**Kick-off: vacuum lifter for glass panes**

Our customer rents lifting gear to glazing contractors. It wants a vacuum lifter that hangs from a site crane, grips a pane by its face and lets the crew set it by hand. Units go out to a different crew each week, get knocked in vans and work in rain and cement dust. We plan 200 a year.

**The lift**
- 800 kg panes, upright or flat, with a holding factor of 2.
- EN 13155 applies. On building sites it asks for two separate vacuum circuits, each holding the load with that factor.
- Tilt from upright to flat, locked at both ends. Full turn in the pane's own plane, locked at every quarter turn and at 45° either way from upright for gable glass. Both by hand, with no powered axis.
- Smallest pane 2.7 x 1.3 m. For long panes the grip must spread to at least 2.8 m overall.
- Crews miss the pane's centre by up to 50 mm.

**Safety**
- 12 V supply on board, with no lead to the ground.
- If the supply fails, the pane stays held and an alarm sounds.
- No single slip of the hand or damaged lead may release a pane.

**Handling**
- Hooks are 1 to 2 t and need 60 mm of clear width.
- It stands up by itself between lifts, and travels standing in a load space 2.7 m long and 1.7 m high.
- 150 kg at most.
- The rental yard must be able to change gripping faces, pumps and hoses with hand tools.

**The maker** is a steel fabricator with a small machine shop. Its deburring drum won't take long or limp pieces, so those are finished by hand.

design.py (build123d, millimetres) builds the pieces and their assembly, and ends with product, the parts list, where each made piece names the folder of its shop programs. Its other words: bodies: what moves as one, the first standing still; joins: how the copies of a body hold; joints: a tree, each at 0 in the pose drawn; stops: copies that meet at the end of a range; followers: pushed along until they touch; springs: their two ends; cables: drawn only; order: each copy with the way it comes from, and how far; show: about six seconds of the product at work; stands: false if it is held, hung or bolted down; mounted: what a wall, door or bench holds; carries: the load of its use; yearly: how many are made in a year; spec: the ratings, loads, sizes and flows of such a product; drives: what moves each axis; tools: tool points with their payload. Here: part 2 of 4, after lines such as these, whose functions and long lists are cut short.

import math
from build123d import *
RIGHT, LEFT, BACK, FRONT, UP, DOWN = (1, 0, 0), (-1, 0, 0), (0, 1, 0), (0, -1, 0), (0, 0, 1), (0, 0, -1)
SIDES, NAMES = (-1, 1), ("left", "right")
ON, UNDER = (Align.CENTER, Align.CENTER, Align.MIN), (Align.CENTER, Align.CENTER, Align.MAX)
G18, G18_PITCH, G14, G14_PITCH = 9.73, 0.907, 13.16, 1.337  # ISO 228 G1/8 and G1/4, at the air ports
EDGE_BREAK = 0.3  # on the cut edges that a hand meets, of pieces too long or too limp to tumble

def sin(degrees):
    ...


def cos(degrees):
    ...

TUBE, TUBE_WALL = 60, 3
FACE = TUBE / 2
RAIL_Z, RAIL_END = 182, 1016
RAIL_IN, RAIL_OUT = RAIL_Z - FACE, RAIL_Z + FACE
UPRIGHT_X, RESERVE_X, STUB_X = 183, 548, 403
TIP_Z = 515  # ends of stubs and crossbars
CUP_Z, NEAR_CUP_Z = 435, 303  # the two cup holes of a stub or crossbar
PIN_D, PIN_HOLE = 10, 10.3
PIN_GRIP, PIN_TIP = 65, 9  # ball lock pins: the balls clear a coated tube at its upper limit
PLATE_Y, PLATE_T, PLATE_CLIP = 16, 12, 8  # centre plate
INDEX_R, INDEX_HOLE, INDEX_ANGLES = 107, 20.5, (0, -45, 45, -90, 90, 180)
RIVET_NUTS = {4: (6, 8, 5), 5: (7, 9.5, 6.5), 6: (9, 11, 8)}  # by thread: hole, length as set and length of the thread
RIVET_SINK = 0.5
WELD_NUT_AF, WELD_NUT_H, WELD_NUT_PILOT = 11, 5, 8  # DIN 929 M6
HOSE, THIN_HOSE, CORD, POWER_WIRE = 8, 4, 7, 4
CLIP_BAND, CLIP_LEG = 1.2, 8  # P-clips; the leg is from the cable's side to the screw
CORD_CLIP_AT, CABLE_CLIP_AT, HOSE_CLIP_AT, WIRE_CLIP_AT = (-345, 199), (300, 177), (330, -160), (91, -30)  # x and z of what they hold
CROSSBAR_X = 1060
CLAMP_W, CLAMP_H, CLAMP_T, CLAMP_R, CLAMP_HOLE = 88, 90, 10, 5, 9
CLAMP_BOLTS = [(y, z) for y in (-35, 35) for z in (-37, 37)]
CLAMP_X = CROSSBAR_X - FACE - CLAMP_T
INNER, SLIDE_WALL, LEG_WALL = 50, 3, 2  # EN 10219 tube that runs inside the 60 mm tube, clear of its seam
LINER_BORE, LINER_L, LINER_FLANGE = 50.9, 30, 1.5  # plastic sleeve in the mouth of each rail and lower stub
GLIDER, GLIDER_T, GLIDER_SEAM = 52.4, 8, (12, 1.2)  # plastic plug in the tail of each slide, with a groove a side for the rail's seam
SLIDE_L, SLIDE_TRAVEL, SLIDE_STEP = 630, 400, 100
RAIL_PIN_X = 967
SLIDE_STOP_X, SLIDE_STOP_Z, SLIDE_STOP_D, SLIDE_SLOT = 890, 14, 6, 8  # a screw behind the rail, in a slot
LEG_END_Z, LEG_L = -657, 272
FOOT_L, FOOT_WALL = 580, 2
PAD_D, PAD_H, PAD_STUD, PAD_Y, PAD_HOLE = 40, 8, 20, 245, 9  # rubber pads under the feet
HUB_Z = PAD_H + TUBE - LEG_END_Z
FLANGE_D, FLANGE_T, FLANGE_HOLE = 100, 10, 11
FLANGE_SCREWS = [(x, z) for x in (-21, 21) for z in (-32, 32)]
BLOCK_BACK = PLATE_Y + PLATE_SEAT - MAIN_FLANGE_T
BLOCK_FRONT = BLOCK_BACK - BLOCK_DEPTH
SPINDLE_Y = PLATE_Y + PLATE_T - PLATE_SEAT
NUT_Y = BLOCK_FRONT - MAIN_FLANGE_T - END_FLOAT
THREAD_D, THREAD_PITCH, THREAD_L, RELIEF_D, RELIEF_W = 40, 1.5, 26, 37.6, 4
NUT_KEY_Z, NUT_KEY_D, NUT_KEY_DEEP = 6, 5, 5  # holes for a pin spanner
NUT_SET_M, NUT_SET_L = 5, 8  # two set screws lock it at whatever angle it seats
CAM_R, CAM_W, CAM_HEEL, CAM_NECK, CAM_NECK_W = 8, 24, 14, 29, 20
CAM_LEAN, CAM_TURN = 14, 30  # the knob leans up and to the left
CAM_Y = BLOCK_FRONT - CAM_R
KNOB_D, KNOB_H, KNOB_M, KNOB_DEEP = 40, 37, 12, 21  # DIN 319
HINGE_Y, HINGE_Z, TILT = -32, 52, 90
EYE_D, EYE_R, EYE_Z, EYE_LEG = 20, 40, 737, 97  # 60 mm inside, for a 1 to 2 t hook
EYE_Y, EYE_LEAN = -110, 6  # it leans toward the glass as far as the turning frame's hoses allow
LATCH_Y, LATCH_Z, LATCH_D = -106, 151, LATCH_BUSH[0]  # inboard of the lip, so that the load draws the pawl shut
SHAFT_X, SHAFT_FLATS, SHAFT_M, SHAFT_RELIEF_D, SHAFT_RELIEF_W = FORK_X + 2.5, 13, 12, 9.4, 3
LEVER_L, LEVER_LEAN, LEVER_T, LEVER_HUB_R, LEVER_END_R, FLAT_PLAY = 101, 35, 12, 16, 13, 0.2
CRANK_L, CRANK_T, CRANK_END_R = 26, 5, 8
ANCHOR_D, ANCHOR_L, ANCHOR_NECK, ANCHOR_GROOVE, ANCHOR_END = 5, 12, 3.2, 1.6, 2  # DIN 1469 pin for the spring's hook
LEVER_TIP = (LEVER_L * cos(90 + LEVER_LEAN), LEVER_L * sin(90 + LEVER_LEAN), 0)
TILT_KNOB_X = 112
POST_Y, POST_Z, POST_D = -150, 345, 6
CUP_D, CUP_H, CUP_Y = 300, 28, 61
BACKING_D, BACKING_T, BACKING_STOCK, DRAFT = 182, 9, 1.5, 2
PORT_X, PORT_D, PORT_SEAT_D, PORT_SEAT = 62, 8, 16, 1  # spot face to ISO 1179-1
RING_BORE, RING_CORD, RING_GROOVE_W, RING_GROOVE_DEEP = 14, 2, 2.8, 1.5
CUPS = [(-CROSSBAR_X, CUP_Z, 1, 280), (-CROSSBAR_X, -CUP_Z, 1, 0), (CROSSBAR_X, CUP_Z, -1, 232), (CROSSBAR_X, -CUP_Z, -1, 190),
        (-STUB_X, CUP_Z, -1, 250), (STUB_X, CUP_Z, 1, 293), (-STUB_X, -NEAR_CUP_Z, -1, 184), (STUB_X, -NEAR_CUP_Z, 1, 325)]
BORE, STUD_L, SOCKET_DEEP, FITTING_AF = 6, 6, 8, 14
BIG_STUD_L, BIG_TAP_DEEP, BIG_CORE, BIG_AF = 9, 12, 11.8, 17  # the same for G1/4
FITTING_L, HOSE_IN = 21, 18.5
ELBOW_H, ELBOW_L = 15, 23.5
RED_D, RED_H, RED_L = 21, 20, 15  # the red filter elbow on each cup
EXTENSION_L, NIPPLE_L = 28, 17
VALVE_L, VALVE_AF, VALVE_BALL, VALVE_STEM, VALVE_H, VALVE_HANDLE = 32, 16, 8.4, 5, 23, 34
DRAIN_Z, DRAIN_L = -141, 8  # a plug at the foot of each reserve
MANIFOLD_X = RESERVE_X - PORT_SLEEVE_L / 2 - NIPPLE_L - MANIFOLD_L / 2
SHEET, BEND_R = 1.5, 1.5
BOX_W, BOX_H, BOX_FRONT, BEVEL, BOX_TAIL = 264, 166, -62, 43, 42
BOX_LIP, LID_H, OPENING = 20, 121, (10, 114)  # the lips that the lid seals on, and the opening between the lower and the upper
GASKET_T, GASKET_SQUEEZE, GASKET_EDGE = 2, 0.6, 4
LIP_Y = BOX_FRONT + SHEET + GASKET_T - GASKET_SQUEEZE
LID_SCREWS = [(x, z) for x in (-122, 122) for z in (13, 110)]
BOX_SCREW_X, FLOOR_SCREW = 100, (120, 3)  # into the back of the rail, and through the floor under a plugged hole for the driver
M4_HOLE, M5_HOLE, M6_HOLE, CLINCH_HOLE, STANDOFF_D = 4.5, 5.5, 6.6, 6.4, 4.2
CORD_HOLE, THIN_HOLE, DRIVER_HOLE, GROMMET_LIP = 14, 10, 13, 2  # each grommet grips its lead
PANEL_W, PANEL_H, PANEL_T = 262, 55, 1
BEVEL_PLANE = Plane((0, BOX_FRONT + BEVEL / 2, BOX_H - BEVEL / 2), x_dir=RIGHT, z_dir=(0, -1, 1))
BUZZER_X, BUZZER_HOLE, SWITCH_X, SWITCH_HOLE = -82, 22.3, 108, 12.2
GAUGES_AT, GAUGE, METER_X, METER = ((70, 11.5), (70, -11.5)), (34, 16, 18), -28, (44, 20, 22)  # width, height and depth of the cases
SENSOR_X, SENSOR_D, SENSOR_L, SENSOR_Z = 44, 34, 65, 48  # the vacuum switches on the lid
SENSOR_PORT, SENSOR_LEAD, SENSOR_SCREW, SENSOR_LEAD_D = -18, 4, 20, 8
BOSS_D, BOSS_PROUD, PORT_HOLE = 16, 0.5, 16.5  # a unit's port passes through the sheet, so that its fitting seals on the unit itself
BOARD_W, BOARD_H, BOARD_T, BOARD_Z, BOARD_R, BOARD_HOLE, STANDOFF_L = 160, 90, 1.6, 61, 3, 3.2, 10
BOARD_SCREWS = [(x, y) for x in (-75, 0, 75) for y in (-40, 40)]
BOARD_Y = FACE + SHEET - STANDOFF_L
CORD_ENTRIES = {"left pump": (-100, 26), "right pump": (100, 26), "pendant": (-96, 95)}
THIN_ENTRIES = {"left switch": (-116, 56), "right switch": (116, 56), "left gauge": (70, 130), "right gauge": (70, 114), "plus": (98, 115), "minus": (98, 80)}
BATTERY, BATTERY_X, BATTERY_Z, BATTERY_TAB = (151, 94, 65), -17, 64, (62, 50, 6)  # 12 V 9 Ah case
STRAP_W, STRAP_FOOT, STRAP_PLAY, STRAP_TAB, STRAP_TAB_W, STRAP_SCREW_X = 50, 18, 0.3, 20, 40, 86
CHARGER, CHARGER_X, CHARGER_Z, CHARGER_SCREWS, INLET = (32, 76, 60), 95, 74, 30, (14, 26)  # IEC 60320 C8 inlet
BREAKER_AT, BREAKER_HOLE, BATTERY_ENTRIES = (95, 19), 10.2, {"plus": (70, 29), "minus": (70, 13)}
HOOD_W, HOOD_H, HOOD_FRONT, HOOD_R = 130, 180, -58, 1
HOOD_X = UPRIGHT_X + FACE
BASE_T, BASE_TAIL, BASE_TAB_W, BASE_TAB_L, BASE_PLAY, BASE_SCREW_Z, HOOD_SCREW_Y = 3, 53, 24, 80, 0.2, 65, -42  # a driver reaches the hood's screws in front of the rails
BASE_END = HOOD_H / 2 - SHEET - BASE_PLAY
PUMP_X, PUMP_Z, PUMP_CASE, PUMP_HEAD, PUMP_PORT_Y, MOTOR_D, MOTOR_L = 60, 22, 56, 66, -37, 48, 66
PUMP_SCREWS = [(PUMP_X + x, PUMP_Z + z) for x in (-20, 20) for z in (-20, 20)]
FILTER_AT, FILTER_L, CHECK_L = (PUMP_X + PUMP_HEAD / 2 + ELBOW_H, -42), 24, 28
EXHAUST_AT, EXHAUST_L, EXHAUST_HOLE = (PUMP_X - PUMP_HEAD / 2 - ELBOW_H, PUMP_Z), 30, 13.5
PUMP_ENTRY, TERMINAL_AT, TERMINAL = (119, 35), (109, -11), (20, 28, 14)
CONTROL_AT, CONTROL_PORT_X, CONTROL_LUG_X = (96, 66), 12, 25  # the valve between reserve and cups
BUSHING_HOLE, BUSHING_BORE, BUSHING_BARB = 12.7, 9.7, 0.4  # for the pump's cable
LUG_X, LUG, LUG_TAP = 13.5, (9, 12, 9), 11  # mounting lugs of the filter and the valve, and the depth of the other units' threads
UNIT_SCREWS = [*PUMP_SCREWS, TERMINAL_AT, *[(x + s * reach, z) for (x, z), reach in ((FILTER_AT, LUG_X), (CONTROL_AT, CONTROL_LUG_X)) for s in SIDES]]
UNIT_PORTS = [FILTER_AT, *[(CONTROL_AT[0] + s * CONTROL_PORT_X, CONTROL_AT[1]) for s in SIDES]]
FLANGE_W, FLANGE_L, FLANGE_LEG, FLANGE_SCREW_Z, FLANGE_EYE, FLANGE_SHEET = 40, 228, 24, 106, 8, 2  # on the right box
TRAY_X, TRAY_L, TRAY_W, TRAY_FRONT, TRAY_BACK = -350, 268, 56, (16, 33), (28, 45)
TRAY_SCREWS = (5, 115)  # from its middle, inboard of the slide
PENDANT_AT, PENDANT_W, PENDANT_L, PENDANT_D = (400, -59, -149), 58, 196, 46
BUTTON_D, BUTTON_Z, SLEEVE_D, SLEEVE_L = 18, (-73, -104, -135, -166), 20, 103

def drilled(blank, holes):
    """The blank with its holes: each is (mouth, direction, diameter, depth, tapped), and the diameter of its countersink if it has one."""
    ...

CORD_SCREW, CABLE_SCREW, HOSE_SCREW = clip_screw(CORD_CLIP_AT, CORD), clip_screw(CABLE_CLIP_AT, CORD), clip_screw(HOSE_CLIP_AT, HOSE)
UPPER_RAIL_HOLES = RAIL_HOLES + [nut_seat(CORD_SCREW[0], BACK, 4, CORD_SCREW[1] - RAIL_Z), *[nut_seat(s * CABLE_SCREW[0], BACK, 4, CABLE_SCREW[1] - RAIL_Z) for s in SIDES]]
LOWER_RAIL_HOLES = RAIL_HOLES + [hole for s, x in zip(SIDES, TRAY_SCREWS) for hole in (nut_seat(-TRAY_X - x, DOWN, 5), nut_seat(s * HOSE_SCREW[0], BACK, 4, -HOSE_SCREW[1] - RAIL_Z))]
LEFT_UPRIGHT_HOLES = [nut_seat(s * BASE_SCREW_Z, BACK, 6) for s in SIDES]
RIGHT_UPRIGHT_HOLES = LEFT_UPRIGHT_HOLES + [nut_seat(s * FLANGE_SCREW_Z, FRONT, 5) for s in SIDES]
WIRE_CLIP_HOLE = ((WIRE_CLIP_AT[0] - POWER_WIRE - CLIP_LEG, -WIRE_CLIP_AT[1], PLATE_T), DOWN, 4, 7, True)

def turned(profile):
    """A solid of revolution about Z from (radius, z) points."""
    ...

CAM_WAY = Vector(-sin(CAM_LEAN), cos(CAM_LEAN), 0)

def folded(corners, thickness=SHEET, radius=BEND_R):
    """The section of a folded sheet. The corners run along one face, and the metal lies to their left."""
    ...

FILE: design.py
def pierce(plane, holes, depth):
    """Holes, each ((u, v), diameter or (width, height)), as solids to subtract from a part, to both sides of the plane."""
    with BuildSketch(plane) as cuts:
        for at, size in holes:
            with Locations(at):
                RectangleRounded(*size, 0.5) if isinstance(size, tuple) else Circle(size / 2)
    return extrude(cuts.sketch, amount=depth, both=True, mode=Mode.PRIVATE)


def deburred(blank):
    """A flat blank with both edges of its outline broken."""
    with BuildPart() as plate:
        add(blank)
        chamfer([edge for face in plate.faces().filter_by(Plane.XY) for edge in face.outer_wire().edges()], EDGE_BREAK)
    return plate.part


def facing_front(y):
    """A plane across X and Z."""
    return Plane.XZ.offset(-y)


BOX_BROW = Vector(LIP_Y, BOX_H - BEVEL + LIP_Y - BOX_FRONT)
BOX_CORNERS = [(FACE + SHEET, -BOX_TAIL), (FACE + SHEET, BOX_H), (BOX_FRONT + BEVEL, BOX_H)]
LIP_SPAN = BOX_W / 2 - BOX_LIP - 0.5
PANEL_CUTS = [((BUZZER_X, 0), BUZZER_HOLE), ((SWITCH_X, 0), SWITCH_HOLE), ((METER_X, 0), (METER[0] + 0.6, METER[1] + 0.6)), *[(at, (GAUGE[0] + 0.6, GAUGE[1] + 0.6)) for at in GAUGES_AT]]


def box_back(holes, panel_cuts):
    """Back, top, bevel and upper lip of a box; the back runs on over the rail and is screwed to it."""
    bevel_end = BOX_BROW + Vector(1, 1).normalized() * ((SHEET + BEND_R) * math.tan(math.pi / 8) + 0.2)
    with BuildPart() as back:
        extrude(Plane.YZ * folded([*BOX_CORNERS, BOX_BROW, (LIP_Y, OPENING[1])]), amount=BOX_W / 2, both=True)
        with BuildSketch(Plane((0, *tuple(bevel_end)[:2]), x_dir=RIGHT, z_dir=(0, -1, -1))):  # the lip stops short of those of the ends
            with Locations(*[(s * (LIP_SPAN + BOX_LIP), 0) for s in SIDES]):
                Rectangle(2 * BOX_LIP, 2 * BOX_LIP)
        extrude(amount=BOX_LIP, mode=Mode.SUBTRACT)
        add(pierce(facing_front(FACE), [*holes, *[((s * BOX_SCREW_X, -FACE), M6_HOLE) for s in SIDES]], 2 * SHEET), mode=Mode.SUBTRACT)
        add(pierce(Plane.XY.offset(BOX_H), [((s * FLOOR_SCREW[0], FLOOR_SCREW[1]), DRIVER_HOLE) for s in SIDES], 2 * SHEET), mode=Mode.SUBTRACT)
        if panel_cuts:
            add(pierce(BEVEL_PLANE, panel_cuts, 2 * SHEET), mode=Mode.SUBTRACT)
    return back.part


def deburred_back(blank):
    """The edges of both ends and of the tail are broken."""
    with BuildPart() as back:
        add(blank)
        rim = [edge for edge in back.edges() if math.isclose(abs(edge.center().X), BOX_W / 2) or math.isclose(edge.center().Z, -BOX_TAIL)]
        chamfer([edge for edge in rim if not math.isclose(edge.length, SHEET)], EDGE_BREAK)
    return back.part


def control_back_blank():
    return box_back([*[(at, CORD_HOLE) for at in CORD_ENTRIES.values()], *[(at, THIN_HOLE) for at in THIN_ENTRIES.values()],
                     *[((x, BOARD_Z + z), STANDOFF_D) for x, z in BOARD_SCREWS]], PANEL_CUTS)


def make_control_back():
    return deburred_back(control_back_blank())


def battery_back_blank():
    return box_back([*[(at, THIN_HOLE) for at in BATTERY_ENTRIES.values()], (BREAKER_AT, BREAKER_HOLE), ((CHARGER_X, CHARGER_Z), (INLET[0] + 1, INLET[1] + 1)),
                     *[((CHARGER_X, CHARGER_Z + s * CHARGER_SCREWS), M4_HOLE) for s in SIDES], *[((BATTERY_X + s * STRAP_SCREW_X, BATTERY_Z), CLINCH_HOLE) for s in SIDES]], [])


def make_battery_back():
    return deburred_back(battery_back_blank())


def make_box_sides():
    """Floor and both ends of a box, each with a lip for the lid. The slits between the lips are welded shut and ground flat"""
    lip_y, half, bend = LIP_Y, BOX_W / 2, SHEET + BEND_R
    top, knee = BOX_H - SHEET, BOX_FRONT + BEVEL + SHEET * (math.sqrt(2) - 1)
    with BuildPart() as sides:
        extrude(facing_front(FACE) * folded([(-half, top), (-half, 0), (half, 0), (half, top)]), amount=FACE - lip_y - bend, dir=FRONT)
        with BuildSketch(Plane.YZ) as end:
            Polygon((lip_y, 0), (FACE, 0), (FACE, top), (knee, top), (lip_y, top - knee + lip_y), align=None)
            fillet([end.vertices().sort_by_distance(corner)[0] for corner in ((FACE, top), (knee, top))], BEND_R)
        extrude(amount=half, both=True, mode=Mode.INTERSECT)
        lip = extrude(Plane.XY.offset(bend + SHEET) * folded([(half - BOX_LIP, lip_y), (half, lip_y), (half, lip_y + 2 * bend)]), amount=BOX_BROW.Y - bend - 2 * SHEET, dir=UP)
        mirror(lip, about=Plane.YZ)
        extrude(Plane.YZ * folded([(lip_y, OPENING[0]), (lip_y, 0), (lip_y + 2 * bend, 0)]), amount=LIP_SPAN, both=True)
        add(pierce(facing_front(lip_y), [(at, CLINCH_HOLE) for at in LID_SCREWS], 2 * SHEET), mode=Mode.SUBTRACT)
        add(pierce(Plane.XY, [((s * FLOOR_SCREW[0], FLOOR_SCREW[1]), M6_HOLE) for s in SIDES], 2 * SHEET), mode=Mode.SUBTRACT)
    return sides.part


def lid_blank(holes=()):
    with BuildPart() as plate:
        with BuildSketch():
            RectangleRounded(BOX_W, LID_H, 2, align=(Align.CENTER, Align.MIN))
        extrude(amount=SHEET)
        add(pierce(Plane.XY, [*holes, *[(at, M5_HOLE) for at in LID_SCREWS]], 2 * SHEET), mode=Mode.SUBTRACT)
    return plate.part


def make_lid_gasket():
    """Closed-cell foam, drawn free"""
    with BuildPart() as gasket:
        with BuildSketch():
            with Locations((0, GASKET_EDGE)):
                RectangleRounded(BOX_W - 2 * (SHEET + BEND_R), LID_H - GASKET_EDGE - 1, 2, align=(Align.CENTER, Align.MIN))
            with Locations((0, OPENING[0])):
                RectangleRounded(BOX_W - 2 * BOX_LIP, OPENING[1] - OPENING[0], 2, align=(Align.CENTER, Align.MIN), mode=Mode.SUBTRACT)
            with Locations(*LID_SCREWS):
                Circle(M5_HOLE / 2, mode=Mode.SUBTRACT)
        extrude(amount=GASKET_T)
    return gasket.part


SENSOR_HOLES = [((s * SENSOR_X, SENSOR_Z + z), d) for s in SIDES for z, d in ((SENSOR_PORT, PORT_HOLE), (SENSOR_LEAD, SENSOR_LEAD_D + 0.5), (SENSOR_SCREW, M4_HOLE))]


def make_control_lid():
    return deburred(lid_blank(SENSOR_HOLES))


def make_battery_lid():
    return deburred(lid_blank())


def panel_blank():
    with BuildPart() as panel:
        with BuildSketch():
            RectangleRounded(PANEL_W, PANEL_H, 2)
        extrude(amount=PANEL_T)
        add(pierce(Plane.XY, PANEL_CUTS, 2 * PANEL_T), mode=Mode.SUBTRACT)
    return panel.part


def make_panel():
    return deburred(panel_blank())


def make_battery_strap():
    """A hat over the battery's length, with a tab over each long side"""
    half, side, top = BATTERY[0] / 2 + STRAP_PLAY, BATTERY[1] / 2 + STRAP_PLAY, BATTERY[2]
    with BuildPart() as strap:
        hat = [(-half - STRAP_FOOT, 0), (-half, 0), (-half, top), (half, top), (half, 0), (half + STRAP_FOOT, 0)]
        extrude(Plane.XZ * folded(hat), amount=STRAP_W / 2, both=True)
        extrude(Plane.YZ * folded([(-side, top - STRAP_TAB), (-side, top), (side, top), (side, top - STRAP_TAB)]), amount=STRAP_TAB_W / 2, both=True)
        add(pierce(Plane.XY, [((s * STRAP_SCREW_X, 0), M5_HOLE) for s in SIDES], 2 * SHEET), mode=Mode.SUBTRACT)
    return strap.part


def make_pump_base():
    """Screwed to the back of the upright; its two tabs take the hood's screws"""
    edge = BASE_END - 2 * BASE_T - SHEET
    with BuildPart() as base:
        with BuildSketch(facing_front(FACE + BASE_T)):
            with Locations((-BASE_TAIL, 0)):
                RectangleRounded(BASE_TAIL + HOOD_W, 2 * edge, BASE_T, align=(Align.MIN, Align.CENTER))
        extrude(amount=BASE_T)
        tabs = [(FACE - BASE_TAB_L, -BASE_END), (FACE + BASE_T, -BASE_END), (FACE + BASE_T, BASE_END), (FACE - BASE_TAB_L, BASE_END)]
        extrude(Plane.YZ.offset(HOOD_W / 2) * folded(tabs, BASE_T, BASE_T), amount=BASE_TAB_W / 2, both=True)
        add(pierce(facing_front(FACE), [*[(at, PORT_HOLE) for at in UNIT_PORTS], (EXHAUST_AT, EXHAUST_HOLE), (PUMP_ENTRY, BUSHING_HOLE), *[(at, M4_HOLE) for at in UNIT_SCREWS],
                                        *[((-FACE, s * BASE_SCREW_Z), M6_HOLE) for s in SIDES]], 2 * BASE_T), mode=Mode.SUBTRACT)
        add(pierce(Plane.XY, [((HOOD_W / 2, HOOD_SCREW_Y), CLINCH_HOLE)], HOOD_H), mode=Mode.SUBTRACT)
    return base.part


def make_pump_hood():
    """The open corners let warm air out."""
    bend, half = SHEET + HOOD_R, HOOD_H / 2
    with BuildPart() as hood:
        extrude(folded([(0, FACE), (0, HOOD_FRONT), (HOOD_W, HOOD_FRONT), (HOOD_W, FACE)], radius=HOOD_R), amount=half - bend, both=True)
        extrude(Plane.YZ.offset(HOOD_W / 2) * folded([(FACE, half), (HOOD_FRONT, half), (HOOD_FRONT, -half), (FACE, -half)], radius=HOOD_R), amount=HOOD_W / 2 - bend, both=True)
        add(pierce(Plane.XY, [((HOOD_W / 2, HOOD_SCREW_Y), M5_HOLE)], HOOD_H), mode=Mode.SUBTRACT)
    return hood.part


def make_hood_flange():
    """An angle, spot welded to the right hood and screwed to the front of the upright."""
    with BuildPart() as flange:
        extrude(folded([(0, -FLANGE_LEG), (0, 0), (-FLANGE_W, 0)], FLANGE_SHEET, FLANGE_SHEET), amount=HOOD_H / 2 - SHEET - HOOD_R, both=True)
        with BuildSketch(facing_front(0)):
            with Locations((-FLANGE_W, 0)):
                RectangleRounded(FLANGE_W - 3 * FLANGE_SHEET, FLANGE_L, 4, align=(Align.MIN, Align.CENTER))
        extrude(amount=FLANGE_SHEET)
        add(pierce(facing_front(0), [((-FACE, 0), FLANGE_EYE), *[((-FACE, s * FLANGE_SCREW_Z), M5_HOLE) for s in SIDES]], 2 * FLANGE_SHEET), mode=Mode.SUBTRACT)
    return flange.part


def tray_blank():
    """A tapered channel on the lower rail."""
    high = TRAY_BACK[1]
    with BuildPart() as tray:
        extrude(Plane.YZ * folded([(-TRAY_W / 2, high), (-TRAY_W / 2, 0), (TRAY_W / 2, 0), (TRAY_W / 2, high)]), amount=TRAY_L / 2, both=True)
        for way, (left, right) in ((FRONT, TRAY_FRONT), (BACK, TRAY_BACK)):
            with BuildSketch(Plane.XZ):
                Polygon((-TRAY_L / 2, left), (TRAY_L / 2, right), (TRAY_L / 2, 2 * high), (-TRAY_L / 2, 2 * high), align=None)
            extrude(amount=TRAY_W, dir=way, mode=Mode.SUBTRACT)
        fillet(tray.edges().filter_by(Axis.Y).filter_by_position(Axis.Z, TRAY_FRONT[0] - 1, high), 4)
        add(pierce(Plane.XY, [((x, 0), M5_HOLE) for x in TRAY_SCREWS], 2 * SHEET), mode=Mode.SUBTRACT)
    return tray.part


def make_tray():
    with BuildPart() as tray:
        add(tray_blank())
        bends = tray.edges().filter_by(Axis.X)
        chamfer([edge for edge in tray.edges() - bends if edge.length > SHEET + EDGE_BREAK and not edge.is_closed], EDGE_BREAK)
    return tray.part


def make_relay_board():
    with BuildPart() as board:
        with BuildSketch():
            RectangleRounded(BOARD_W, BOARD_H, BOARD_R)
            with Locations(*BOARD_SCREWS):
                Circle(BOARD_HOLE / 2, mode=Mode.SUBTRACT)
        extrude(amount=BOARD_T)
    return board.part


# ================================================================ Standard parts

ACROSS_FLATS = {6: 10, 8: 13, 10: 16, 12: 18}
PAN_HEADS = {3: (5.6, 2.4), 4: (8, 3.1), 5: (9.5, 3.7)}


def hexagon(flats, start, end):
    with BuildPart() as prism:
        with BuildSketch(Plane.XY.offset(start)):
            RegularPolygon(flats / 2, 6, major_radius=False)
        extrude(amount=end - start)
    return prism.part


def shank(d, length):
    return turned([(0, -length), (d / 2 - 0.1 * d, -length), (d / 2, 0.1 * d - length), (d / 2, 0), (0, 0)])


def make_cap_screw(d, length):
    """ISO 4762"""
    with BuildPart() as screw:
        Cylinder(ACROSS_FLATS[d] / 2, d, align=ON)
        chamfer(screw.edges().group_by(Axis.Z)[-1], 0.08 * d)
        add(shank(d, length))
        add(hexagon(d - 1 if d < 8 else d - 2, 0.45 * d, d), mode=Mode.SUBTRACT)
    return screw.part


def make_pan_screw(d, length):
    """ISO 7045"""
    across, high = PAN_HEADS[d]
    with BuildPart() as screw:
        Cylinder(across / 2, high, align=ON)
        fillet(screw.edges().group_by(Axis.Z)[-1], 0.55 * high)
        add(shank(d, length))
        with Locations((0, 0, high)):
            with PolarLocations(0, 2, angular_range=180):
                Box(0.8 * d, 0.18 * d, high, mode=Mode.SUBTRACT)
    return screw.part


def make_hex_bolt(d, length, head):
    """ISO 4017"""
    with BuildPart() as bolt:
        add(hexagon(ACROSS_FLATS[d], 0, head))
        add(shank(d, length))
    return bolt.part


def make_set_screw(d, length):
    """ISO 4026"""
    with BuildPart() as screw:
        add(turned([(0, -length), (0.38 * d, -length), (d / 2, 0.12 * d - length), (d / 2, 0), (0, 0)]))
        add(hexagon(d / 2, -0.39 * length, 0), mode=Mode.SUBTRACT)
    return screw.part


def make_rod(d, length):
    with BuildPart() as rod:
        Cylinder(d / 2, length, align=UNDER)
    return rod.part


def make_nut(d, height, collar=0):
    """ISO 4032 and ISO 4035; with a collar, ISO 7040"""
    with BuildPart() as nut:
        add(hexagon(ACROSS_FLATS[d], 0, height))
        if collar:
            Cylinder(0.47 * ACROSS_FLATS[d], height + collar, align=ON)
        Hole(d / 2)
    return nut.part


def make_wing_nut():
    """M10, to the sizes of DIN 315"""
    with BuildPart() as nut:
        with BuildSketch(Plane.XZ) as wings:
            Polygon((-9, 3), (9, 3), (25, 18), (23, 26), (14, 26), (6, 12), (-6, 12), (-14, 26), (-23, 26), (-25, 18), align=None)
            fillet(wings.vertices().filter_by_position(Axis.Y, 15, 27), 5)
        extrude(amount=2, both=True)
        Cone(10, 8, 13, align=ON)
        Hole(5)
    return nut.part


def make_ring(bore, outside, length):
    with BuildPart() as ring:
        Cylinder(outside / 2, length, align=ON)
        Hole(bore / 2)
    return ring.part


def make_rivet_nut(d):
    """Drawn as set, but without the collar that it throws up behind the wall"""
    hole, length, threaded = RIVET_NUTS[d]
    r, neck = hole / 2, 0.6 * d
    return turned([(neck, 0), (neck, threaded - length), (d / 2, threaded - length), (d / 2, -length), (r - 0.4, -length), (r, 0.4 - length), (r, -RIVET_SINK), (r + RIVET_SINK, 0)])


def make_weld_nut():
    """DIN 929 M6"""
    with BuildPart() as nut:
        add(hexagon(WELD_NUT_AF, 0, WELD_NUT_H))
        Cylinder(WELD_NUT_PILOT / 2 - 0.05, 0.9, align=UNDER)
        Hole(6 / 2)
    return nut.part


def make_clinch_nut():
    return turned([(2.5, -0.9), (CLINCH_HOLE / 2, -0.9), (CLINCH_HOLE / 2, 0), (4.35, 0), (4.35, 2), (2.5, 2)])


def make_spring_pin(d, length, taper):
    """ISO 8752, drawn fitted"""
    wall = d / 5
    with BuildPart() as pin:
        Cylinder(d / 2, length, align=UNDER)
        chamfer(pin.edges().filter_by(GeomType.CIRCLE), taper, wall / 2)
        Hole(d / 2 - wall)
        Box(0.12 * d, d, length, align=(Align.CENTER, Align.MAX, Align.MAX), mode=Mode.SUBTRACT)
    return pin.part


def make_spring_anchor():
    """DIN 1469: a grooved pin with a neck"""
    with BuildPart() as pin:
        Cylinder(ANCHOR_D / 2, ANCHOR_L, align=UNDER)
        with Locations((0, 0, -ANCHOR_END)):
            Cylinder(ANCHOR_D / 2, ANCHOR_GROOVE, mode=Mode.SUBTRACT)
            Cylinder(ANCHOR_NECK / 2, ANCHOR_GROOVE)
    return pin.part


def make_bush(bore, outside, length, flange):
    wall = (outside - bore) / 2
    return turned([(bore / 2, wall - length), (outside / 2 - 0.3, wall - length), (outside / 2, wall - length + 0.8), (outside / 2, 0), (flange / 2, 0), (flange / 2, wall),
                   (bore / 2 + 0.5, wall), (bore / 2, wall - 0.5)])


def make_o_ring():
    with BuildPart() as ring:
        Torus((RING_BORE + RING_CORD) / 2, RING_CORD / 2)
    return ring.part


def make_grease_nipple():
    """DIN 71412 A M6"""
    with BuildPart() as nipple:
        add(turned([(0, -5.5), (3, -5.5), (3, 3), (2.45, 4.4), (2.45, 5.8), (3.25, 6.8), (3.25, 7.9), (1.6, 10.5), (0, 10.5)]))
        add(hexagon(7, 0, 3))
        Cylinder(1.25, 5.5, align=UNDER, mode=Mode.SUBTRACT)
    return nipple.part


def make_ball_knob():
    with BuildPart() as knob:
        with Locations((0, 0, KNOB_H - KNOB_D / 2)):
            Sphere(KNOB_D / 2)
        split(bisect_by=Plane.XY)
        Cylinder(KNOB_M / 2, KNOB_DEEP, align=ON, mode=Mode.SUBTRACT)
    return knob.part


def make_tube_plug():
    """Its ribs are drawn pressed flat"""
    with BuildPart() as plug:
        with BuildSketch():
            RectangleRounded(TUBE, TUBE, 2 * TUBE_WALL)
        extrude(amount=5)
        fillet(plug.edges().group_by(Axis.Z)[-1], 1.5)
        with BuildSketch():
            RectangleRounded(TUBE - 2 * TUBE_WALL, TUBE - 2 * TUBE_WALL, TUBE_WALL)
            RectangleRounded(TUBE - 4 * TUBE_WALL, TUBE - 4 * TUBE_WALL, 1, mode=Mode.SUBTRACT)
        extrude(amount=-17)
    return plug.part


def make_tube_liner():
    """Ribs on its outside take up the scatter of the tube's bore and pass its seam; they are drawn pressed flat"""
    with BuildPart() as liner:
        with BuildSketch():
            RectangleRounded(TUBE - 2, TUBE - 2, 2 * TUBE_WALL - 1)
        extrude(amount=LINER_FLANGE)
        with BuildSketch():
            RectangleRounded(TUBE - 2 * TUBE_WALL, TUBE - 2 * TUBE_WALL, TUBE_WALL)
        extrude(amount=-LINER_L)
        with BuildSketch(Plane.XY.offset(LINER_FLANGE)):
            RectangleRounded(LINER_BORE, LINER_BORE, TUBE_WALL)
        extrude(amount=-LINER_L - LINER_FLANGE, mode=Mode.SUBTRACT)
        chamfer(liner.faces().sort_by(Axis.Z)[-1].inner_wires()[0].edges(), LINER_FLANGE)
    return liner.part

def make_slide_glider():
    """Its ribs are drawn pressed flat"""
    bore = INNER - 2 * SLIDE_WALL
    with BuildPart() as glider:
        with BuildSketch():
            RectangleRounded(GLIDER, GLIDER, 2 * SLIDE_WALL)
        extrude(amount=GLIDER_T)
        chamfer(glider.edges().group_by(Axis.Z)[-1], 1)
        with BuildSketch():
            with PolarLocations(GLIDER / 2, 4):
                Rectangle(2 * GLIDER_SEAM[1], GLIDER_SEAM[0])
        extrude(amount=GLIDER_T, mode=Mode.SUBTRACT)
        with BuildSketch():
            RectangleRounded(bore, bore, SLIDE_WALL)
            RectangleRounded(bore - 2 * SLIDE_WALL, bore - 2 * SLIDE_WALL, 1, mode=Mode.SUBTRACT)
        extrude(amount=-20)
    return glider.part


def make_lock_pin():
    """The two balls at its tip, which lock it in, are left out"""
    with BuildPart() as pin:
        Cylinder(8.5, 8, align=ON)
        fillet(pin.edges().group_by(Axis.Z)[-1], 4)
        add(shank(PIN_D, PIN_GRIP + PIN_TIP))
        with Locations((0, 0, 8)):
            Cylinder(2.5, 2, mode=Mode.SUBTRACT)  # release button
    return pin.part


def make_foot_pad():
    return turned([(0, -PAD_H), (PAD_D / 2 - 2, -PAD_H), (PAD_D / 2, 0), (4, 0), (4, PAD_STUD), (0, PAD_STUD)])


def make_grommet(hole, lead):
    bore, neck, rim = lead / 2, hole / 2, hole / 2 + GROMMET_LIP
    return turned([(bore, -SHEET - GROMMET_LIP), (rim - 1, -SHEET - GROMMET_LIP), (rim, -SHEET), (neck, -SHEET), (neck, 0), (rim, 0), (rim - 1, GROMMET_LIP), (bore, GROMMET_LIP)])


def make_snap_bushing():
    """Its fingers are drawn as slits"""
    bore, neck, barb = BUSHING_BORE / 2, BUSHING_HOLE / 2 - 0.1, BUSHING_HOLE / 2 + BUSHING_BARB
    with BuildPart() as bushing:
        add(turned([(bore, -BASE_T - 2.5), (neck - 0.5, -BASE_T - 2.5), (barb, -BASE_T - 0.1), (neck, -BASE_T - 0.1), (neck, 0), (neck + 1.2, 0), (neck + 1.2, 1.2), (bore, 1.2)]))
        with PolarLocations(0, 2, angular_range=180):
            Box(2 * BUSHING_HOLE, 2, 2 * BASE_T, align=UNDER, mode=Mode.SUBTRACT)
    return bushing.part


def make_clip(d):
    """A nylon P-clip about its screw."""
    reach, high = d / 2 + CLIP_LEG, d / 2 + CLIP_BAND
    with BuildPart() as clip:
        with BuildSketch(Plane.XZ):
            with Locations((reach, high)):
                Circle(high)
            with Locations((-5, 0)):
                Rectangle(reach + 5, 2 * CLIP_BAND, align=Align.MIN)
            with Locations((reach, high)):
                Circle(d / 2, mode=Mode.SUBTRACT)
        extrude(amount=5, both=True)
        Hole(M4_HOLE / 2)
    return clip.part


# ---- Air: each fitting seats on z = 0 with its stud below; its O-ring and collet are left out

def hose_end(length, hose=HOSE):
    """The sleeve of a push-in fitting along Z, and the room that the hose takes in it."""
    r = hose / 2 + 2.6
    sleeve = turned([(0, 0), (r, 0), (r, length - 3), (r - 1.2, length - 2.4), (r - 1.2, length - 1.4), (r - 0.4, length - 1.4), (r - 0.4, length), (0, length)])
    room = turned([(0, 0), (hose / 2 - 1, 0), (hose / 2 - 1, length - HOSE_IN), (hose / 2 + 0.1, length - HOSE_IN), (hose / 2 + 0.1, length), (0, length)])
    return sleeve, room


def push_in(legs, height=0, stud=(G18, STUD_L, FITTING_AF)):
    """A push-in fitting whose legs, each (direction, length, hose), start this high over its seat; the stud is (thread, length, across flats)."""
    with BuildPart() as fitting:
        if stud:
            add(shank(*stud[:2]))
            add(hexagon(stud[2], 0, 5))
        if height:
            Cylinder(FITTING_AF / 2 - 0.5, height, align=ON)
        if height or not stud:
            with Locations((0, 0, height)):
                Box(FITTING_AF, FITTING_AF, FITTING_AF)
        ends = [[Plane((0, 0, height), z_dir=way) * part for part in hose_end(length, hose)] for way, length, hose in legs]
        for sleeve, _ in ends:
            add(sleeve)
        if len(legs) > 2:
            with Locations((0, 0, height)):
                Box(HOSE - 1, HOSE - 1, HOSE - 1, mode=Mode.SUBTRACT)
        for _, room in ends:
            add(room, mode=Mode.SUBTRACT)
        if stud:
            with Locations((0, 0, -stud[1])):
                Cylinder(BORE / 2 - 0.2, stud[1] + height + 2, align=ON, mode=Mode.SUBTRACT)
    return fitting.part


def make_straight_fitting():
    return push_in([(UP, FITTING_L, HOSE)])


def make_elbow_fitting():
    return push_in([(RIGHT, ELBOW_L, HOSE)], ELBOW_H)


def make_branch_tee():
    return push_in([(RIGHT, ELBOW_L, HOSE), (LEFT, ELBOW_L, HOSE)], ELBOW_H)


def make_sensor_elbow():
    return push_in([(RIGHT, ELBOW_L, THIN_HOSE)], ELBOW_H)


def make_three_way():
    return push_in([(way, ELBOW_L, HOSE) for way in (RIGHT, LEFT, BACK)], ELBOW_H, (G14, BIG_STUD_L, BIG_AF))


def make_union_tee(branch):
    return push_in([(RIGHT, ELBOW_L, HOSE), (LEFT, ELBOW_L, HOSE), (UP, ELBOW_L, branch)], stud=None)


def make_drain_plug():
    with BuildPart() as plug:
        add(shank(G18, DRAIN_L))
        add(hexagon(5, -DRAIN_L / 2, 0), mode=Mode.SUBTRACT)
    return plug.part


def port(at, way, size=G18, deep=SOCKET_DEEP):
    """The room of a threaded socket whose mouth is here and faces this way."""
    return Plane(at, z_dir=way) * turned([(0, -deep), (size / 2, -deep), (size / 2, 0), (0, 0)])


def make_female_fitting():
    sleeve, room = hose_end(EXHAUST_L)
    with BuildPart() as fitting:
        add(sleeve)
        add(hexagon(BIG_AF, 0, BIG_TAP_DEEP + 2))
        add([room, port((0, 0, 0), DOWN, G14, BIG_STUD_L)], mode=Mode.SUBTRACT)
    return fitting.part


def make_filter_elbow():
    """A banjo: its hollow bolt is tightened by the socket on top, and the body swivels on it."""
    with BuildPart() as elbow:
        with Locations(Plane((-RED_D / 2, 0, RED_H), z_dir=RIGHT)):
            Cylinder(RED_D / 2, RED_D / 2 + RED_L, align=ON)
        fillet(elbow.edges().filter_by(GeomType.CIRCLE), 3)
        add(shank(G18, STUD_L))
        Cylinder(FITTING_AF / 2, RED_H + RED_D / 2 + 1, align=ON)
        add(hexagon(5, RED_H + RED_D / 2 - 3, RED_H + RED_D), mode=Mode.SUBTRACT)
        with Locations((0, 0, -STUD_L)):
            Cylinder(BORE / 2 - 0.2, STUD_L + RED_H, align=ON, mode=Mode.SUBTRACT)
        with Locations(Plane((-BORE / 2, 0, RED_H), z_dir=RIGHT)):
            Cylinder(BORE / 2, RED_D, align=ON, mode=Mode.SUBTRACT)
        add(port((RED_L, 0, RED_H), RIGHT), mode=Mode.SUBTRACT)
    return elbow.part


def in_line(length, waist):
    """A straight body from a stud to a socket."""
    with BuildPart() as body:
        add(shank(G18, STUD_L))
        Cylinder(waist / 2, length, align=ON)
        add(hexagon(FITTING_AF, 0, 4))
        add(hexagon(FITTING_AF, length - SOCKET_DEEP - 2, length))
        Hole(BORE / 2)
        add(port((0, 0, length), UP), mode=Mode.SUBTRACT)
    return body.part


def make_extension():
    return in_line(EXTENSION_L, 10)


def make_check_valve():
    return in_line(CHECK_L, FITTING_AF - 0.5)


def make_nipple():
    r, tip = G14 / 2, NIPPLE_L + BIG_STUD_L
    with BuildPart() as nipple:
        add(turned([(0, -BIG_STUD_L), (r, -BIG_STUD_L), (r, 0), (BIG_AF / 2 - 0.5, 0), (BIG_AF / 2 - 0.5, NIPPLE_L), (r, NIPPLE_L), (r, tip), (0, tip)]))
        add(hexagon(BIG_AF, 3, NIPPLE_L - 5))
        Hole(BORE / 2)
    return nipple.part


def make_valve_body():
    """Along Z, with its stem toward +X."""
    with BuildPart() as body:
        add(shank(G18, STUD_L))
        Cylinder(VALVE_AF / 2 - 0.5, VALVE_L, align=ON)
        add(hexagon(VALVE_AF, 0, 5))
        add(hexagon(VALVE_AF, VALVE_L - SOCKET_DEEP - 1, VALVE_L))
        with Locations(Plane((0, 0, VALVE_L / 2 - 2), z_dir=RIGHT)):
            Cylinder(VALVE_STEM, 0.6 * VALVE_H, align=ON)
            Cylinder(VALVE_STEM / 2 + 0.1, VALVE_H, align=ON, mode=Mode.SUBTRACT)
            Sphere(VALVE_BALL / 2 + 0.1, mode=Mode.SUBTRACT)
        Hole(BORE / 2)
        add(port((0, 0, VALVE_L), UP), mode=Mode.SUBTRACT)
    return body.part


def make_valve_handle():
    """Ball, stem and handle about Z; the bore lies along the handle."""
    low = 0.6 * VALVE_H + 0.3
    with BuildPart() as handle:
        with BuildSketch(Plane.XY.offset(low)):
            Circle(VALVE_STEM + 1)
            with Locations((VALVE_STEM, 0)):
                SlotOverall(VALVE_HANDLE, 7)
        extrude(amount=VALVE_H - low)
        fillet(handle.faces().sort_by(Axis.Z)[-1].edges(), 1)
        Sphere(VALVE_BALL / 2)
        Cylinder(VALVE_STEM / 2, low, align=ON)
        Cylinder(BORE / 2, 2 * VALVE_BALL, rotation=(0, 90, 0), mode=Mode.SUBTRACT)
    return handle.part


# ---- Inside the pump boxes: each unit stands on the base at z = 0

PUMP_PORT_Z, MOTOR_Z, BASE_BOSS = FACE - PUMP_PORT_Y, 28, BASE_T + BOSS_PROUD
MOTOR_TABS = [(s * 14, -PUMP_CASE / 2 - MOTOR_L - 3, MOTOR_Z) for s in SIDES]
COIL_X = -9
COIL_TABS = [(COIL_X + s * 10, 0, 55) for s in SIDES]  # plus on the second, beside the silencer, sets suction


def make_pump():
    """Crank case, diaphragm head with its four screws, and motor."""
    with BuildPart() as pump:
        with BuildSketch():
            RectangleRounded(PUMP_CASE, PUMP_CASE, 5)
        extrude(amount=PUMP_PORT_Z - 14)
        with BuildSketch(Plane.XY.offset(PUMP_PORT_Z - 14)):
            Circle(PUMP_HEAD / 2 - 1)
            with GridLocations(PUMP_CASE - 8, PUMP_CASE - 8, 2, 2):
                Circle(6)
            Rectangle(PUMP_HEAD, 18)
        extrude(amount=23)
        with Locations((0, 0, PUMP_PORT_Z + 9)):
            with GridLocations(PUMP_CASE - 8, PUMP_CASE - 8, 2, 2):
                Cylinder(3.5, 2.5, align=ON)
        with Locations(Plane((0, -PUMP_CASE / 2, MOTOR_Z), z_dir=FRONT)):
            Cylinder(MOTOR_D / 2, MOTOR_L, align=ON)
            Cylinder(7, MOTOR_L + 3, align=ON)
        with Locations(*MOTOR_TABS):
            Box(0.8, 6, 6.3)
        for s in SIDES:  # inlet and exhaust
            add(port((s * PUMP_HEAD / 2, 0, PUMP_PORT_Z), (s, 0, 0)), mode=Mode.SUBTRACT)
        with Locations((0, 0, PUMP_PORT_Z)):
            Cylinder(BORE / 2, PUMP_HEAD, rotation=(0, 90, 0), mode=Mode.SUBTRACT)
        with Locations(*[(x - PUMP_X, z - PUMP_Z) for x, z in PUMP_SCREWS]):
            Cylinder(2, LUG_TAP, align=ON, mode=Mode.SUBTRACT)
    return pump.part


def make_silencer():
    with BuildPart() as silencer:
        add(shank(G14, BIG_STUD_L))
        add(hexagon(BIG_AF, 0, 4))
        Cone(7, 5, 19, align=ON)
        with Locations((0, 0, -BIG_STUD_L)):
            Cylinder(BORE / 2, BIG_STUD_L + 16, align=ON, mode=Mode.SUBTRACT)
    return silencer.part


def unit_foot(body, lug_x, ports):
    """The body with two tapped lugs, and each port in a boss that passes through the base."""
    with BuildPart() as unit:
        add(body)
        Box(2 * lug_x + LUG[0], *LUG[1:], align=ON)
        for x in ports:
            with Locations((x, 0)):
                Cylinder(BOSS_D / 2, BASE_BOSS, align=UNDER)
            add(port((x, 0, -BASE_BOSS), DOWN), mode=Mode.SUBTRACT)
        with GridLocations(2 * lug_x, 0, 2, 1):
            Cylinder(2, LUG_TAP, align=ON, mode=Mode.SUBTRACT)
    return unit.part


def make_filter():
    """A square body, with a screw-on cap over an element that keeps dust and water from the pump."""
    with BuildPart() as body:
        Box(FILTER_L - 2, FILTER_L, FILTER_L, align=ON)
        with Locations(Plane((0, -FILTER_L / 2, FILTER_L / 2), x_dir=RIGHT, z_dir=FRONT)):
            add(hexagon(FILTER_L - 5, 0, 14))
            Cylinder(8, 21, align=ON)
        add(port((0, 0, FILTER_L), UP), mode=Mode.SUBTRACT)
    return drilled(unit_foot(body.part, LUG_X, [0]), [((0, 0, 0), UP, BORE, FILTER_L, False)])


def make_control_valve():
    """Brass body, coil, and a silencer on the vent; the reserve's port is at -X and the cups' at +X. Its inside is left out"""
    with BuildPart() as valve:
        Box(42, 22, 24, align=ON)
        with Locations((COIL_X, 0, 24)):
            Box(24, 28, 28, align=ON)
            add(hexagon(12, 28, 33))
        with Locations((CONTROL_PORT_X, 0, 24)):
            Cone(5.5, 4, 14, align=ON)
        with Locations(*COIL_TABS):
            Box(0.8, 6.3, 6)
    return unit_foot(valve.part, CONTROL_LUG_X, [s * CONTROL_PORT_X for s in SIDES])


def make_terminal_block():
    with BuildPart() as block:
        Box(*TERMINAL, align=ON)
        with Locations((0, 0, TERMINAL[2])):
            with GridLocations(12, 6.5, 2, 4):
                Cylinder(2, 4, mode=Mode.SUBTRACT)
        Cylinder(2, LUG_TAP, align=ON, mode=Mode.SUBTRACT)
    return block.part


# ---- Instruments: the panel's face is z = 0

PANEL_GRIP, CLIP_GRIP = PANEL_T + SHEET, 0.06
BUZZER_DEEP, SWITCH_DEEP, SWITCH_PIVOT, SWITCH_THROW = 38, 20, 5.5, 30
SWITCH_TABS = [(x, 0, -PANEL_GRIP - SWITCH_DEEP - 4) for x in (-9.5, 0)]
GAUGE_PORT = 8


def make_buzzer():
    with BuildPart() as buzzer:
        Cylinder(11.5, 10, align=ON)
        fillet(buzzer.edges().group_by(Axis.Z)[-1], 3)
        Cylinder(13.5, 3, align=ON)
        Cylinder(11, BUZZER_DEEP, align=UNDER)
        with Locations((0, 0, 10)):
            with PolarLocations(5, 6):  # sound holes
                Cylinder(1, 6, mode=Mode.SUBTRACT)
    return buzzer.part


def instrument(width, height, depth):
    with BuildPart() as case:
        with BuildSketch():
            RectangleRounded(width + 4, height + 4, 2)
        extrude(amount=5)
        chamfer(case.edges().group_by(Axis.Z)[-1], 1)
        with BuildSketch():
            RectangleRounded(width, height, 1)
        extrude(amount=-depth)
        with Locations((0, height / 8, 5)):
            Box(width - 5, height / 2, 1.6, mode=Mode.SUBTRACT)  # display
        with Locations((0, -height / 3, 5)):
            with GridLocations(width / 3.5, 0, 3, 1):
                Box(width / 5, 3.5, 1.2)  # keys
    return case.part


def make_gauge():
    with BuildPart() as gauge:
        add(instrument(*GAUGE))
        with Locations((0, 0, -GAUGE[2])):
            Cylinder(4.5, GAUGE_PORT, align=UNDER)
            Cylinder(THIN_HOSE / 2 + 0.1, GAUGE_PORT, align=UNDER, mode=Mode.SUBTRACT)
    return gauge.part


def make_meter():
    return instrument(*METER)


def make_instrument_clip(width, height, _):
    """The frame that is pushed on from behind; its ratchet is drawn as a tight fit"""
    with BuildPart() as clip:
        with BuildSketch(Plane.XY.offset(-PANEL_GRIP)):
            RectangleRounded(width + 5, height + 5, 2)
            RectangleRounded(width - CLIP_GRIP, height - CLIP_GRIP, 1, mode=Mode.SUBTRACT)
        extrude(amount=-6)
    return clip.part


def make_switch_body():
    with BuildPart() as body:
        with Locations((0, 0, -PANEL_GRIP)):
            Box(29, 17.5, SWITCH_DEEP, align=UNDER)
            Cylinder(6, 12, align=ON)
        with Locations(*SWITCH_TABS):
            Box(0.8, 6.3, 8)
        with Locations((0, 0, SWITCH_PIVOT - 4.8)):
            Cylinder(4.4, 12, align=ON, mode=Mode.SUBTRACT)
    return body.part


def make_switch_lever():
    with BuildPart() as lever:
        Sphere(4.3)
        Cone(2, 3, 22, align=ON)
        with Locations((0, 0, 22)):
            Sphere(3.1)
    return lever.part


def make_vacuum_switch():
    """A can along Y on a pad, with its adjusting screw on top; port, lead and screw go through the lid."""
    with BuildPart() as switch:
        with Locations(Plane((0, 0, SENSOR_D / 2 + 1), z_dir=BACK)):
            Cylinder(SENSOR_D / 2, SENSOR_L)
            chamfer(switch.edges().filter_by(GeomType.CIRCLE), 1)
            add(hexagon(10, SENSOR_L / 2, SENSOR_L / 2 + 4))
            Cylinder(3, SENSOR_L / 2 + 9, align=ON)
        Box(18, SENSOR_L - 6, 8, align=ON)
        with Locations((0, SENSOR_LEAD)):
            Cylinder(SENSOR_LEAD_D / 2, 6, align=UNDER)
        with Locations((0, SENSOR_SCREW)):
            Cylinder(2, 9, align=ON, mode=Mode.SUBTRACT)
        with Locations((0, SENSOR_PORT)):
            Cylinder(BOSS_D / 2, SHEET + BOSS_PROUD, align=UNDER)
        add(port((0, SENSOR_PORT, -SHEET - BOSS_PROUD), DOWN), mode=Mode.SUBTRACT)
    return switch.part


# ---- Inside the battery box: each unit stands on the back wall at z = 0

BATTERY_TABS = [(BATTERY_TAB[0], -BATTERY[1] / 2 - BATTERY_TAB[2], z) for z in (BATTERY_TAB[1], BATTERY[2] - BATTERY_TAB[1])]
BREAKER = (28, 14, 32)
INLET_POLES, INLET_POLE_R = ((0, -4.3), (0, 4.3)), 4.5
BREAKER_TABS = [(x, 0, BREAKER[2] + 4) for x in (-8, 8)]


def make_battery():
    with BuildPart() as battery:
        Box(*BATTERY, align=ON)
        fillet(battery.edges(), 2)
        with Locations(*BATTERY_TABS):
            Box(6.3, BATTERY_TAB[2], 0.8, align=(Align.CENTER, Align.MIN, Align.CENTER))
    return battery.part


def make_charger():
    with BuildPart() as charger:
        Box(*CHARGER, align=ON)
        fillet(charger.edges().filter_by(Axis.Z), 3)
        with BuildSketch():
            RectangleRounded(*INLET, 3)
        extrude(amount=-SHEET - 1)
        with BuildSketch(Plane.XY.offset(-SHEET - 1)):
            with Locations(*INLET_POLES):
                Circle(INLET_POLE_R)
        extrude(amount=15, mode=Mode.SUBTRACT)
        with Locations((0, -CHARGER_SCREWS), (0, CHARGER_SCREWS)):
            Cylinder(2, 9, align=ON, mode=Mode.SUBTRACT)
    return charger.part


def make_inlet_cap():
    """A rubber cup over the inlet's collar, with a tongue in its socket."""
    with BuildPart() as cap:
        with BuildSketch():
            RectangleRounded(INLET[0] + 6, INLET[1] + 6, 6)
        extrude(amount=3)
        with BuildSketch():
            RectangleRounded(*INLET, 3)
        extrude(amount=1, mode=Mode.SUBTRACT)
        with BuildSketch(Plane.XY.offset(1)):
            with Locations(*INLET_POLES):
                Circle(INLET_POLE_R)
        extrude(amount=-7)
    return cap.part


def make_breaker():
    with BuildPart() as breaker:
        Box(*BREAKER, align=ON)
        Cylinder(5, 9, align=UNDER)
        with Locations(*BREAKER_TABS):
            Box(0.8, 6.3, 8)
    return breaker.part


# ---- Pendant: it hangs from z = 0, with its buttons toward -Y

def make_pendant_case():
    face = -PENDANT_D / 2
    with BuildPart() as case:
        with BuildSketch(Plane.XZ) as outline:
            w, neck = PENDANT_W / 2, PENDANT_W / 2 - 7
            Polygon((-neck, 0), (-neck, -14), (-w, -18), (-w, 10 - PENDANT_L), (10 - w, -PENDANT_L), (w - 10, -PENDANT_L), (w, 10 - PENDANT_L), (w, -18), (neck, -14), (neck, 0), align=None)
            fillet(outline.vertices(), 4)
        extrude(amount=PENDANT_D / 2, both=True)
        chamfer(case.faces().filter_by(Plane.XZ).edges(), 2.5)
        with BuildSketch(Plane.XZ):  # lugs for the screws that join its halves
            with Locations(*[(s * (w - 1), z) for s in SIDES for z in (-48, -118, -178)]):
                Circle(4.5)
        extrude(amount=12, both=True)
        with BuildSketch(facing_front(face)):  # guard round the buttons, and the name field
            with Locations((0, sum(BUTTON_Z) / 4)):
                RectangleRounded(36, 130, 8)
                RectangleRounded(28, 122, 5, mode=Mode.SUBTRACT)
            with Locations((0, -36)):
                RectangleRounded(36, 14, 2)
        extrude(amount=4)
        with Locations(*[Plane((0, face, z), z_dir=BACK) for z in BUTTON_Z]):
            Cylinder(BUTTON_D / 2 + 0.1, 6, align=ON, mode=Mode.SUBTRACT)
    return case.part


def make_pendant_button():
    with BuildPart() as button:
        Cylinder(BUTTON_D / 2, 9.5, align=ON)
        fillet(button.edges().group_by(Axis.Z)[-1], 2)
    return button.part


def make_pendant_sleeve():
    return turned([(CORD / 2, 0), (SLEEVE_D / 2 + 0.5, 0), (SLEEVE_D / 2 - 0.5, SLEEVE_L), (CORD / 2, SLEEVE_L)])


# ================================================================ Where every copy stands

HUB = Vector(0, 0, HUB_Z)


def local(point, z=UP, x=None):
    """A place with its Z, and if it matters its X, along these directions."""
    return Location(Plane(point, x_dir=x, z_dir=z))


def at(point, z=UP, x=None):
    """The same, measured from the hub."""
    return local(Vector(point) + HUB, z, x)


def on_wall(box, spot):
    """A unit that stands inside a box, on its back wall."""
    return box * local((spot[0], FACE, spot[1]), FRONT, RIGHT)


def behind(box, spot, wall=SHEET):
    """A screw, nut or fitting on the outside of that wall."""
    return box * local((spot[0], FACE + wall, spot[1]), BACK, RIGHT)


CONTROL_BOX, BATTERY_BOX = at((0, 0, RAIL_OUT), UP, RIGHT), at((0, 0, -RAIL_OUT), DOWN, LEFT)
PUMP_BOXES = [at((-HOOD_X, 0, 0), DOWN, LEFT), at((HOOD_X, 0, 0), UP, RIGHT)]
BOXES = (CONTROL_BOX, BATTERY_BOX)
LIDS = [box * local((0, BOX_FRONT + SHEET, 0), FRONT, RIGHT) for box in BOXES]
PANEL = CONTROL_BOX * Location(BEVEL_PLANE) * Pos(0, 0, PANEL_T)
BOARD = CONTROL_BOX * local((0, BOARD_Y, BOARD_Z), FRONT, RIGHT)
SENSORS = [LIDS[0] * Pos(s * SENSOR_X, SENSOR_Z, SHEET) for s in SIDES]
PUMPS = [on_wall(box, (PUMP_X, PUMP_Z)) for box in PUMP_BOXES]
FILTERS = [on_wall(box, FILTER_AT) for box in PUMP_BOXES]
MANIFOLDS = [at((s * MANIFOLD_X, 0, 0), (0, 0, -s), (-s, 0, 0)) for s in SIDES]
CUP_PLACES = [at((x, CUP_Y, z), FRONT, (side, 0, 0)) for x, z, side, _ in CUPS]
VALVES = [cup * Location((PORT_X, 0, BACKING_T - PORT_SEAT), (0, 0, way + 90 * (side - 1))) for cup, (_, _, side, way) in zip(CUP_PLACES, CUPS)]
VALVE_X = RED_L + EXTENSION_L
CORNERS = [(s, r) for s in SIDES for r in (1, -1)]  # side and rail of the four slides
CLAMPS = [at((s * CLAMP_X, 0, r * RAIL_Z), (s, 0, 0), BACK) for s, r in CORNERS]
CAM_SIDE = Vector(sin(CAM_TURN), 0, -cos(CAM_TURN))
CAM_AXIS = CAM_SIDE.cross(Vector(FRONT))
CAM = at((0, CAM_Y, -INDEX_R), CAM_AXIS, CAM_SIDE)
CAM_STUD = CAM * local(CAM_WAY * CAM_NECK, CAM_WAY, UP)
HINGE, LATCH = (at((0, y, z), RIGHT, BACK) for y, z in ((HINGE_Y, HINGE_Z), (LATCH_Y, LATCH_Z)))
EYE = at((0, EYE_Y, EYE_Z), (0, -cos(EYE_LEAN), sin(EYE_LEAN)), RIGHT)
LEVER_END = LATCH * Pos(0, 0, SHAFT_X) * Pos(LEVER_TIP)
TILT_KNOB = LEVER_END * Pos(0, 0, TILT_KNOB_X - SHAFT_X + KNOB_D / 2 - KNOB_H)
SHAFT_ENDS = [LATCH * local((0, 0, s * (SHAFT_X + t)), (0, 0, s)) for s, t in zip(SIDES, (CRANK_T, LEVER_T))]
NUT = at((0, NUT_Y, 0), FRONT, DOWN)
NUT_H, THIN_NUT_H, WASHER_T, SHAFT_NUTS = 10.8, 6, 2.5, (2, 1)  # M12
TILT_STUD_L, INDEX_STUD_L, INDEX_STUD_IN, POST_OUT, PAWL_PIN_L = 65, 40, 15, 32, 30
TEE_AT, TEE_LEAN = (443, 30, 103), 12
LINK_TEE, LINK_Z, BEHIND_Y = (-UPRIGHT_X, FACE + HOSE, HOSE_CLIP_AT[1]), 138, FACE + BASE_BOSS + ELBOW_H
RESERVE_TEE_Z, RESERVE_RUN_Z, FILTER_RUN_Z, GAUGE_TEE_X = 137, 186, 88.5, (58, 34)
CONTROL_VALVES = [on_wall(box, CONTROL_AT) * Rot(0, 0, turn) for box, turn in zip(PUMP_BOXES, (180, 0))]
RESERVE_PORTS, CUP_PORTS = UNIT_PORTS[:0:-1], UNIT_PORTS[1:]  # of the left and the right valve
TO_FILTER = [math.degrees(math.atan2(z - FILTER_AT[1], FILTER_AT[0] - x)) for x, z in RESERVE_PORTS]
FRAME_TUBES = {"Upper rail": (at((0, 0, RAIL_Z), UP, RIGHT), UPPER_RAIL_HOLES), "Lower rail": (at((0, 0, -RAIL_Z), DOWN, LEFT), LOWER_RAIL_HOLES),
               "Left upright": (at((-UPRIGHT_X, 0, 0), LEFT, UP), LEFT_UPRIGHT_HOLES), "Right upright": (at((UPRIGHT_X, 0, 0), LEFT, UP), RIGHT_UPRIGHT_HOLES)}
NUT_SEATS = {f"Rivet nut M{thread}": [(name, tube * local(mouth, -Vector(way))) for name, (tube, holes) in FRAME_TUBES.items() for mouth, way, d, _, _, *sinks in holes if sinks and d == hole]
             for thread, (hole, _, _) in RIVET_NUTS.items()}
SLIDE_STOPS = [at((s * SLIDE_STOP_X, FACE, r * RAIL_Z + s * SLIDE_STOP_Z), BACK) for s, r in CORNERS]
POST = at((-FACE, POST_Y, POST_Z), LEFT)
CENTRE_PLATE = at((0, PLATE_Y, 0), BACK, RIGHT)
WIRE_CLIP = CENTRE_PLATE * Pos(WIRE_CLIP_HOLE[0])
RAIL_CLIPS = {name: [at((s * x, FACE, z), BACK, UP) for s in sides] for name, (x, z), sides in (("Cord clip", CORD_SCREW, (1,)), ("Cable clip", CABLE_SCREW, SIDES), ("Hose clip", HOSE_SCREW, SIDES))}

PLACES = {
    # frame
    **{name: [tube] for name, (tube, _) in FRAME_TUBES.items()},
    **{name: [place for _, place in seats] for name, seats in NUT_SEATS.items()},
    "Weld nut": [*SLIDE_STOPS, POST],
    "Port sleeve": [at((s * RESERVE_X, 0, 0), (-s, 0, 0), UP) for s in SIDES],
    "Reserve upright": [at((s * RESERVE_X, 0, 0), LEFT, UP) for s in SIDES],
    "Stub": [at((s * STUB_X, 0, 0), BACK, way) for way in (UP, DOWN) for s in SIDES],
    "Centre plate": [CENTRE_PLATE],
    "Tube plug": [*[at((s * CROSSBAR_X, 0, r * TIP_Z), (0, 0, r), RIGHT) for s, r in CORNERS], *[at((s * STUB_X, 0, TIP_Z), UP, RIGHT) for s in SIDES]],
    "Tray": [at((TRAY_X, 0, -RAIL_IN), UP, RIGHT)],
    "Tray screw": [at((TRAY_X + x, 0, SHEET - RAIL_IN)) for x in TRAY_SCREWS],
    # crossbars
    "Crossbar": [at((s * CROSSBAR_X, 0, 0), BACK, UP) for s in SIDES],
    "Slide tube": [at((s * CLAMP_X, 0, r * RAIL_Z), (0, 0, s), (s, 0, 0)) for s, r in CORNERS],
    "Slide glider": [at((s * (CLAMP_X - SLIDE_L), 0, r * RAIL_Z), (-s, 0, 0), UP) for s, r in CORNERS],
    "Tube liner": [*[at((s * RAIL_END, 0, r * RAIL_Z), (s, 0, 0), UP) for s, r in CORNERS], *[at((s * STUB_X, 0, -TIP_Z), DOWN, RIGHT) for s in SIDES]],
    "End plate": CLAMPS,
    "Clamp plate": [clamp * Pos(0, 0, CLAMP_T + TUBE) for clamp in CLAMPS],
    "Clamp screw": [clamp * local((*bolt, 0), DOWN) for clamp in CLAMPS for bolt in CLAMP_BOLTS],
    "Clamp nut": [clamp * Pos(*bolt, 2 * CLAMP_T + TUBE) for clamp in CLAMPS for bolt in CLAMP_BOLTS],
    "Slide stop": [nut * Pos(0, 0, WELD_NUT_H) for nut in SLIDE_STOPS],
    "Lock pin": [*[at((s * RAIL_PIN_X, -FACE, r * RAIL_Z), FRONT) for s, r in CORNERS], *[at((s * (STUB_X + FACE), 0, -CUP_Z), (s, 0, 0)) for s in SIDES]],
    # legs
    "Leg": [at((s * STUB_X, 0, LEG_END_Z), BACK, UP) for s in SIDES],
    "Foot": [at((s * STUB_X, 0, LEG_END_Z - FACE), UP, BACK) for s in SIDES],
    "Foot pad": [at((s * STUB_X, r * PAD_Y, LEG_END_Z - TUBE)) for s, r in CORNERS],
    "Foot nut": [at((s * STUB_X, r * PAD_Y, LEG_END_Z - TUBE + FOOT_WALL), UP, RIGHT) for s, r in CORNERS],
    # rotation
    "Spindle": [at((0, SPINDLE_Y, 0), FRONT, RIGHT)],
    "Spindle screw": [at((x, SPINDLE_Y + FLANGE_T, z), BACK) for x, z in FLANGE_SCREWS],
    "Spindle nut": [NUT],
    "Nut set screw": [NUT * local((0, s * (THREAD_D / 2 + NUT_SET_L), NUT_KEY_Z), (0, s, 0)) for s in SIDES],
    "Hub block": [at((0, 0, 0), UP, RIGHT)],
    "Main bush": [at((0, BLOCK_BACK, 0), BACK), at((0, BLOCK_FRONT, 0), FRONT)],
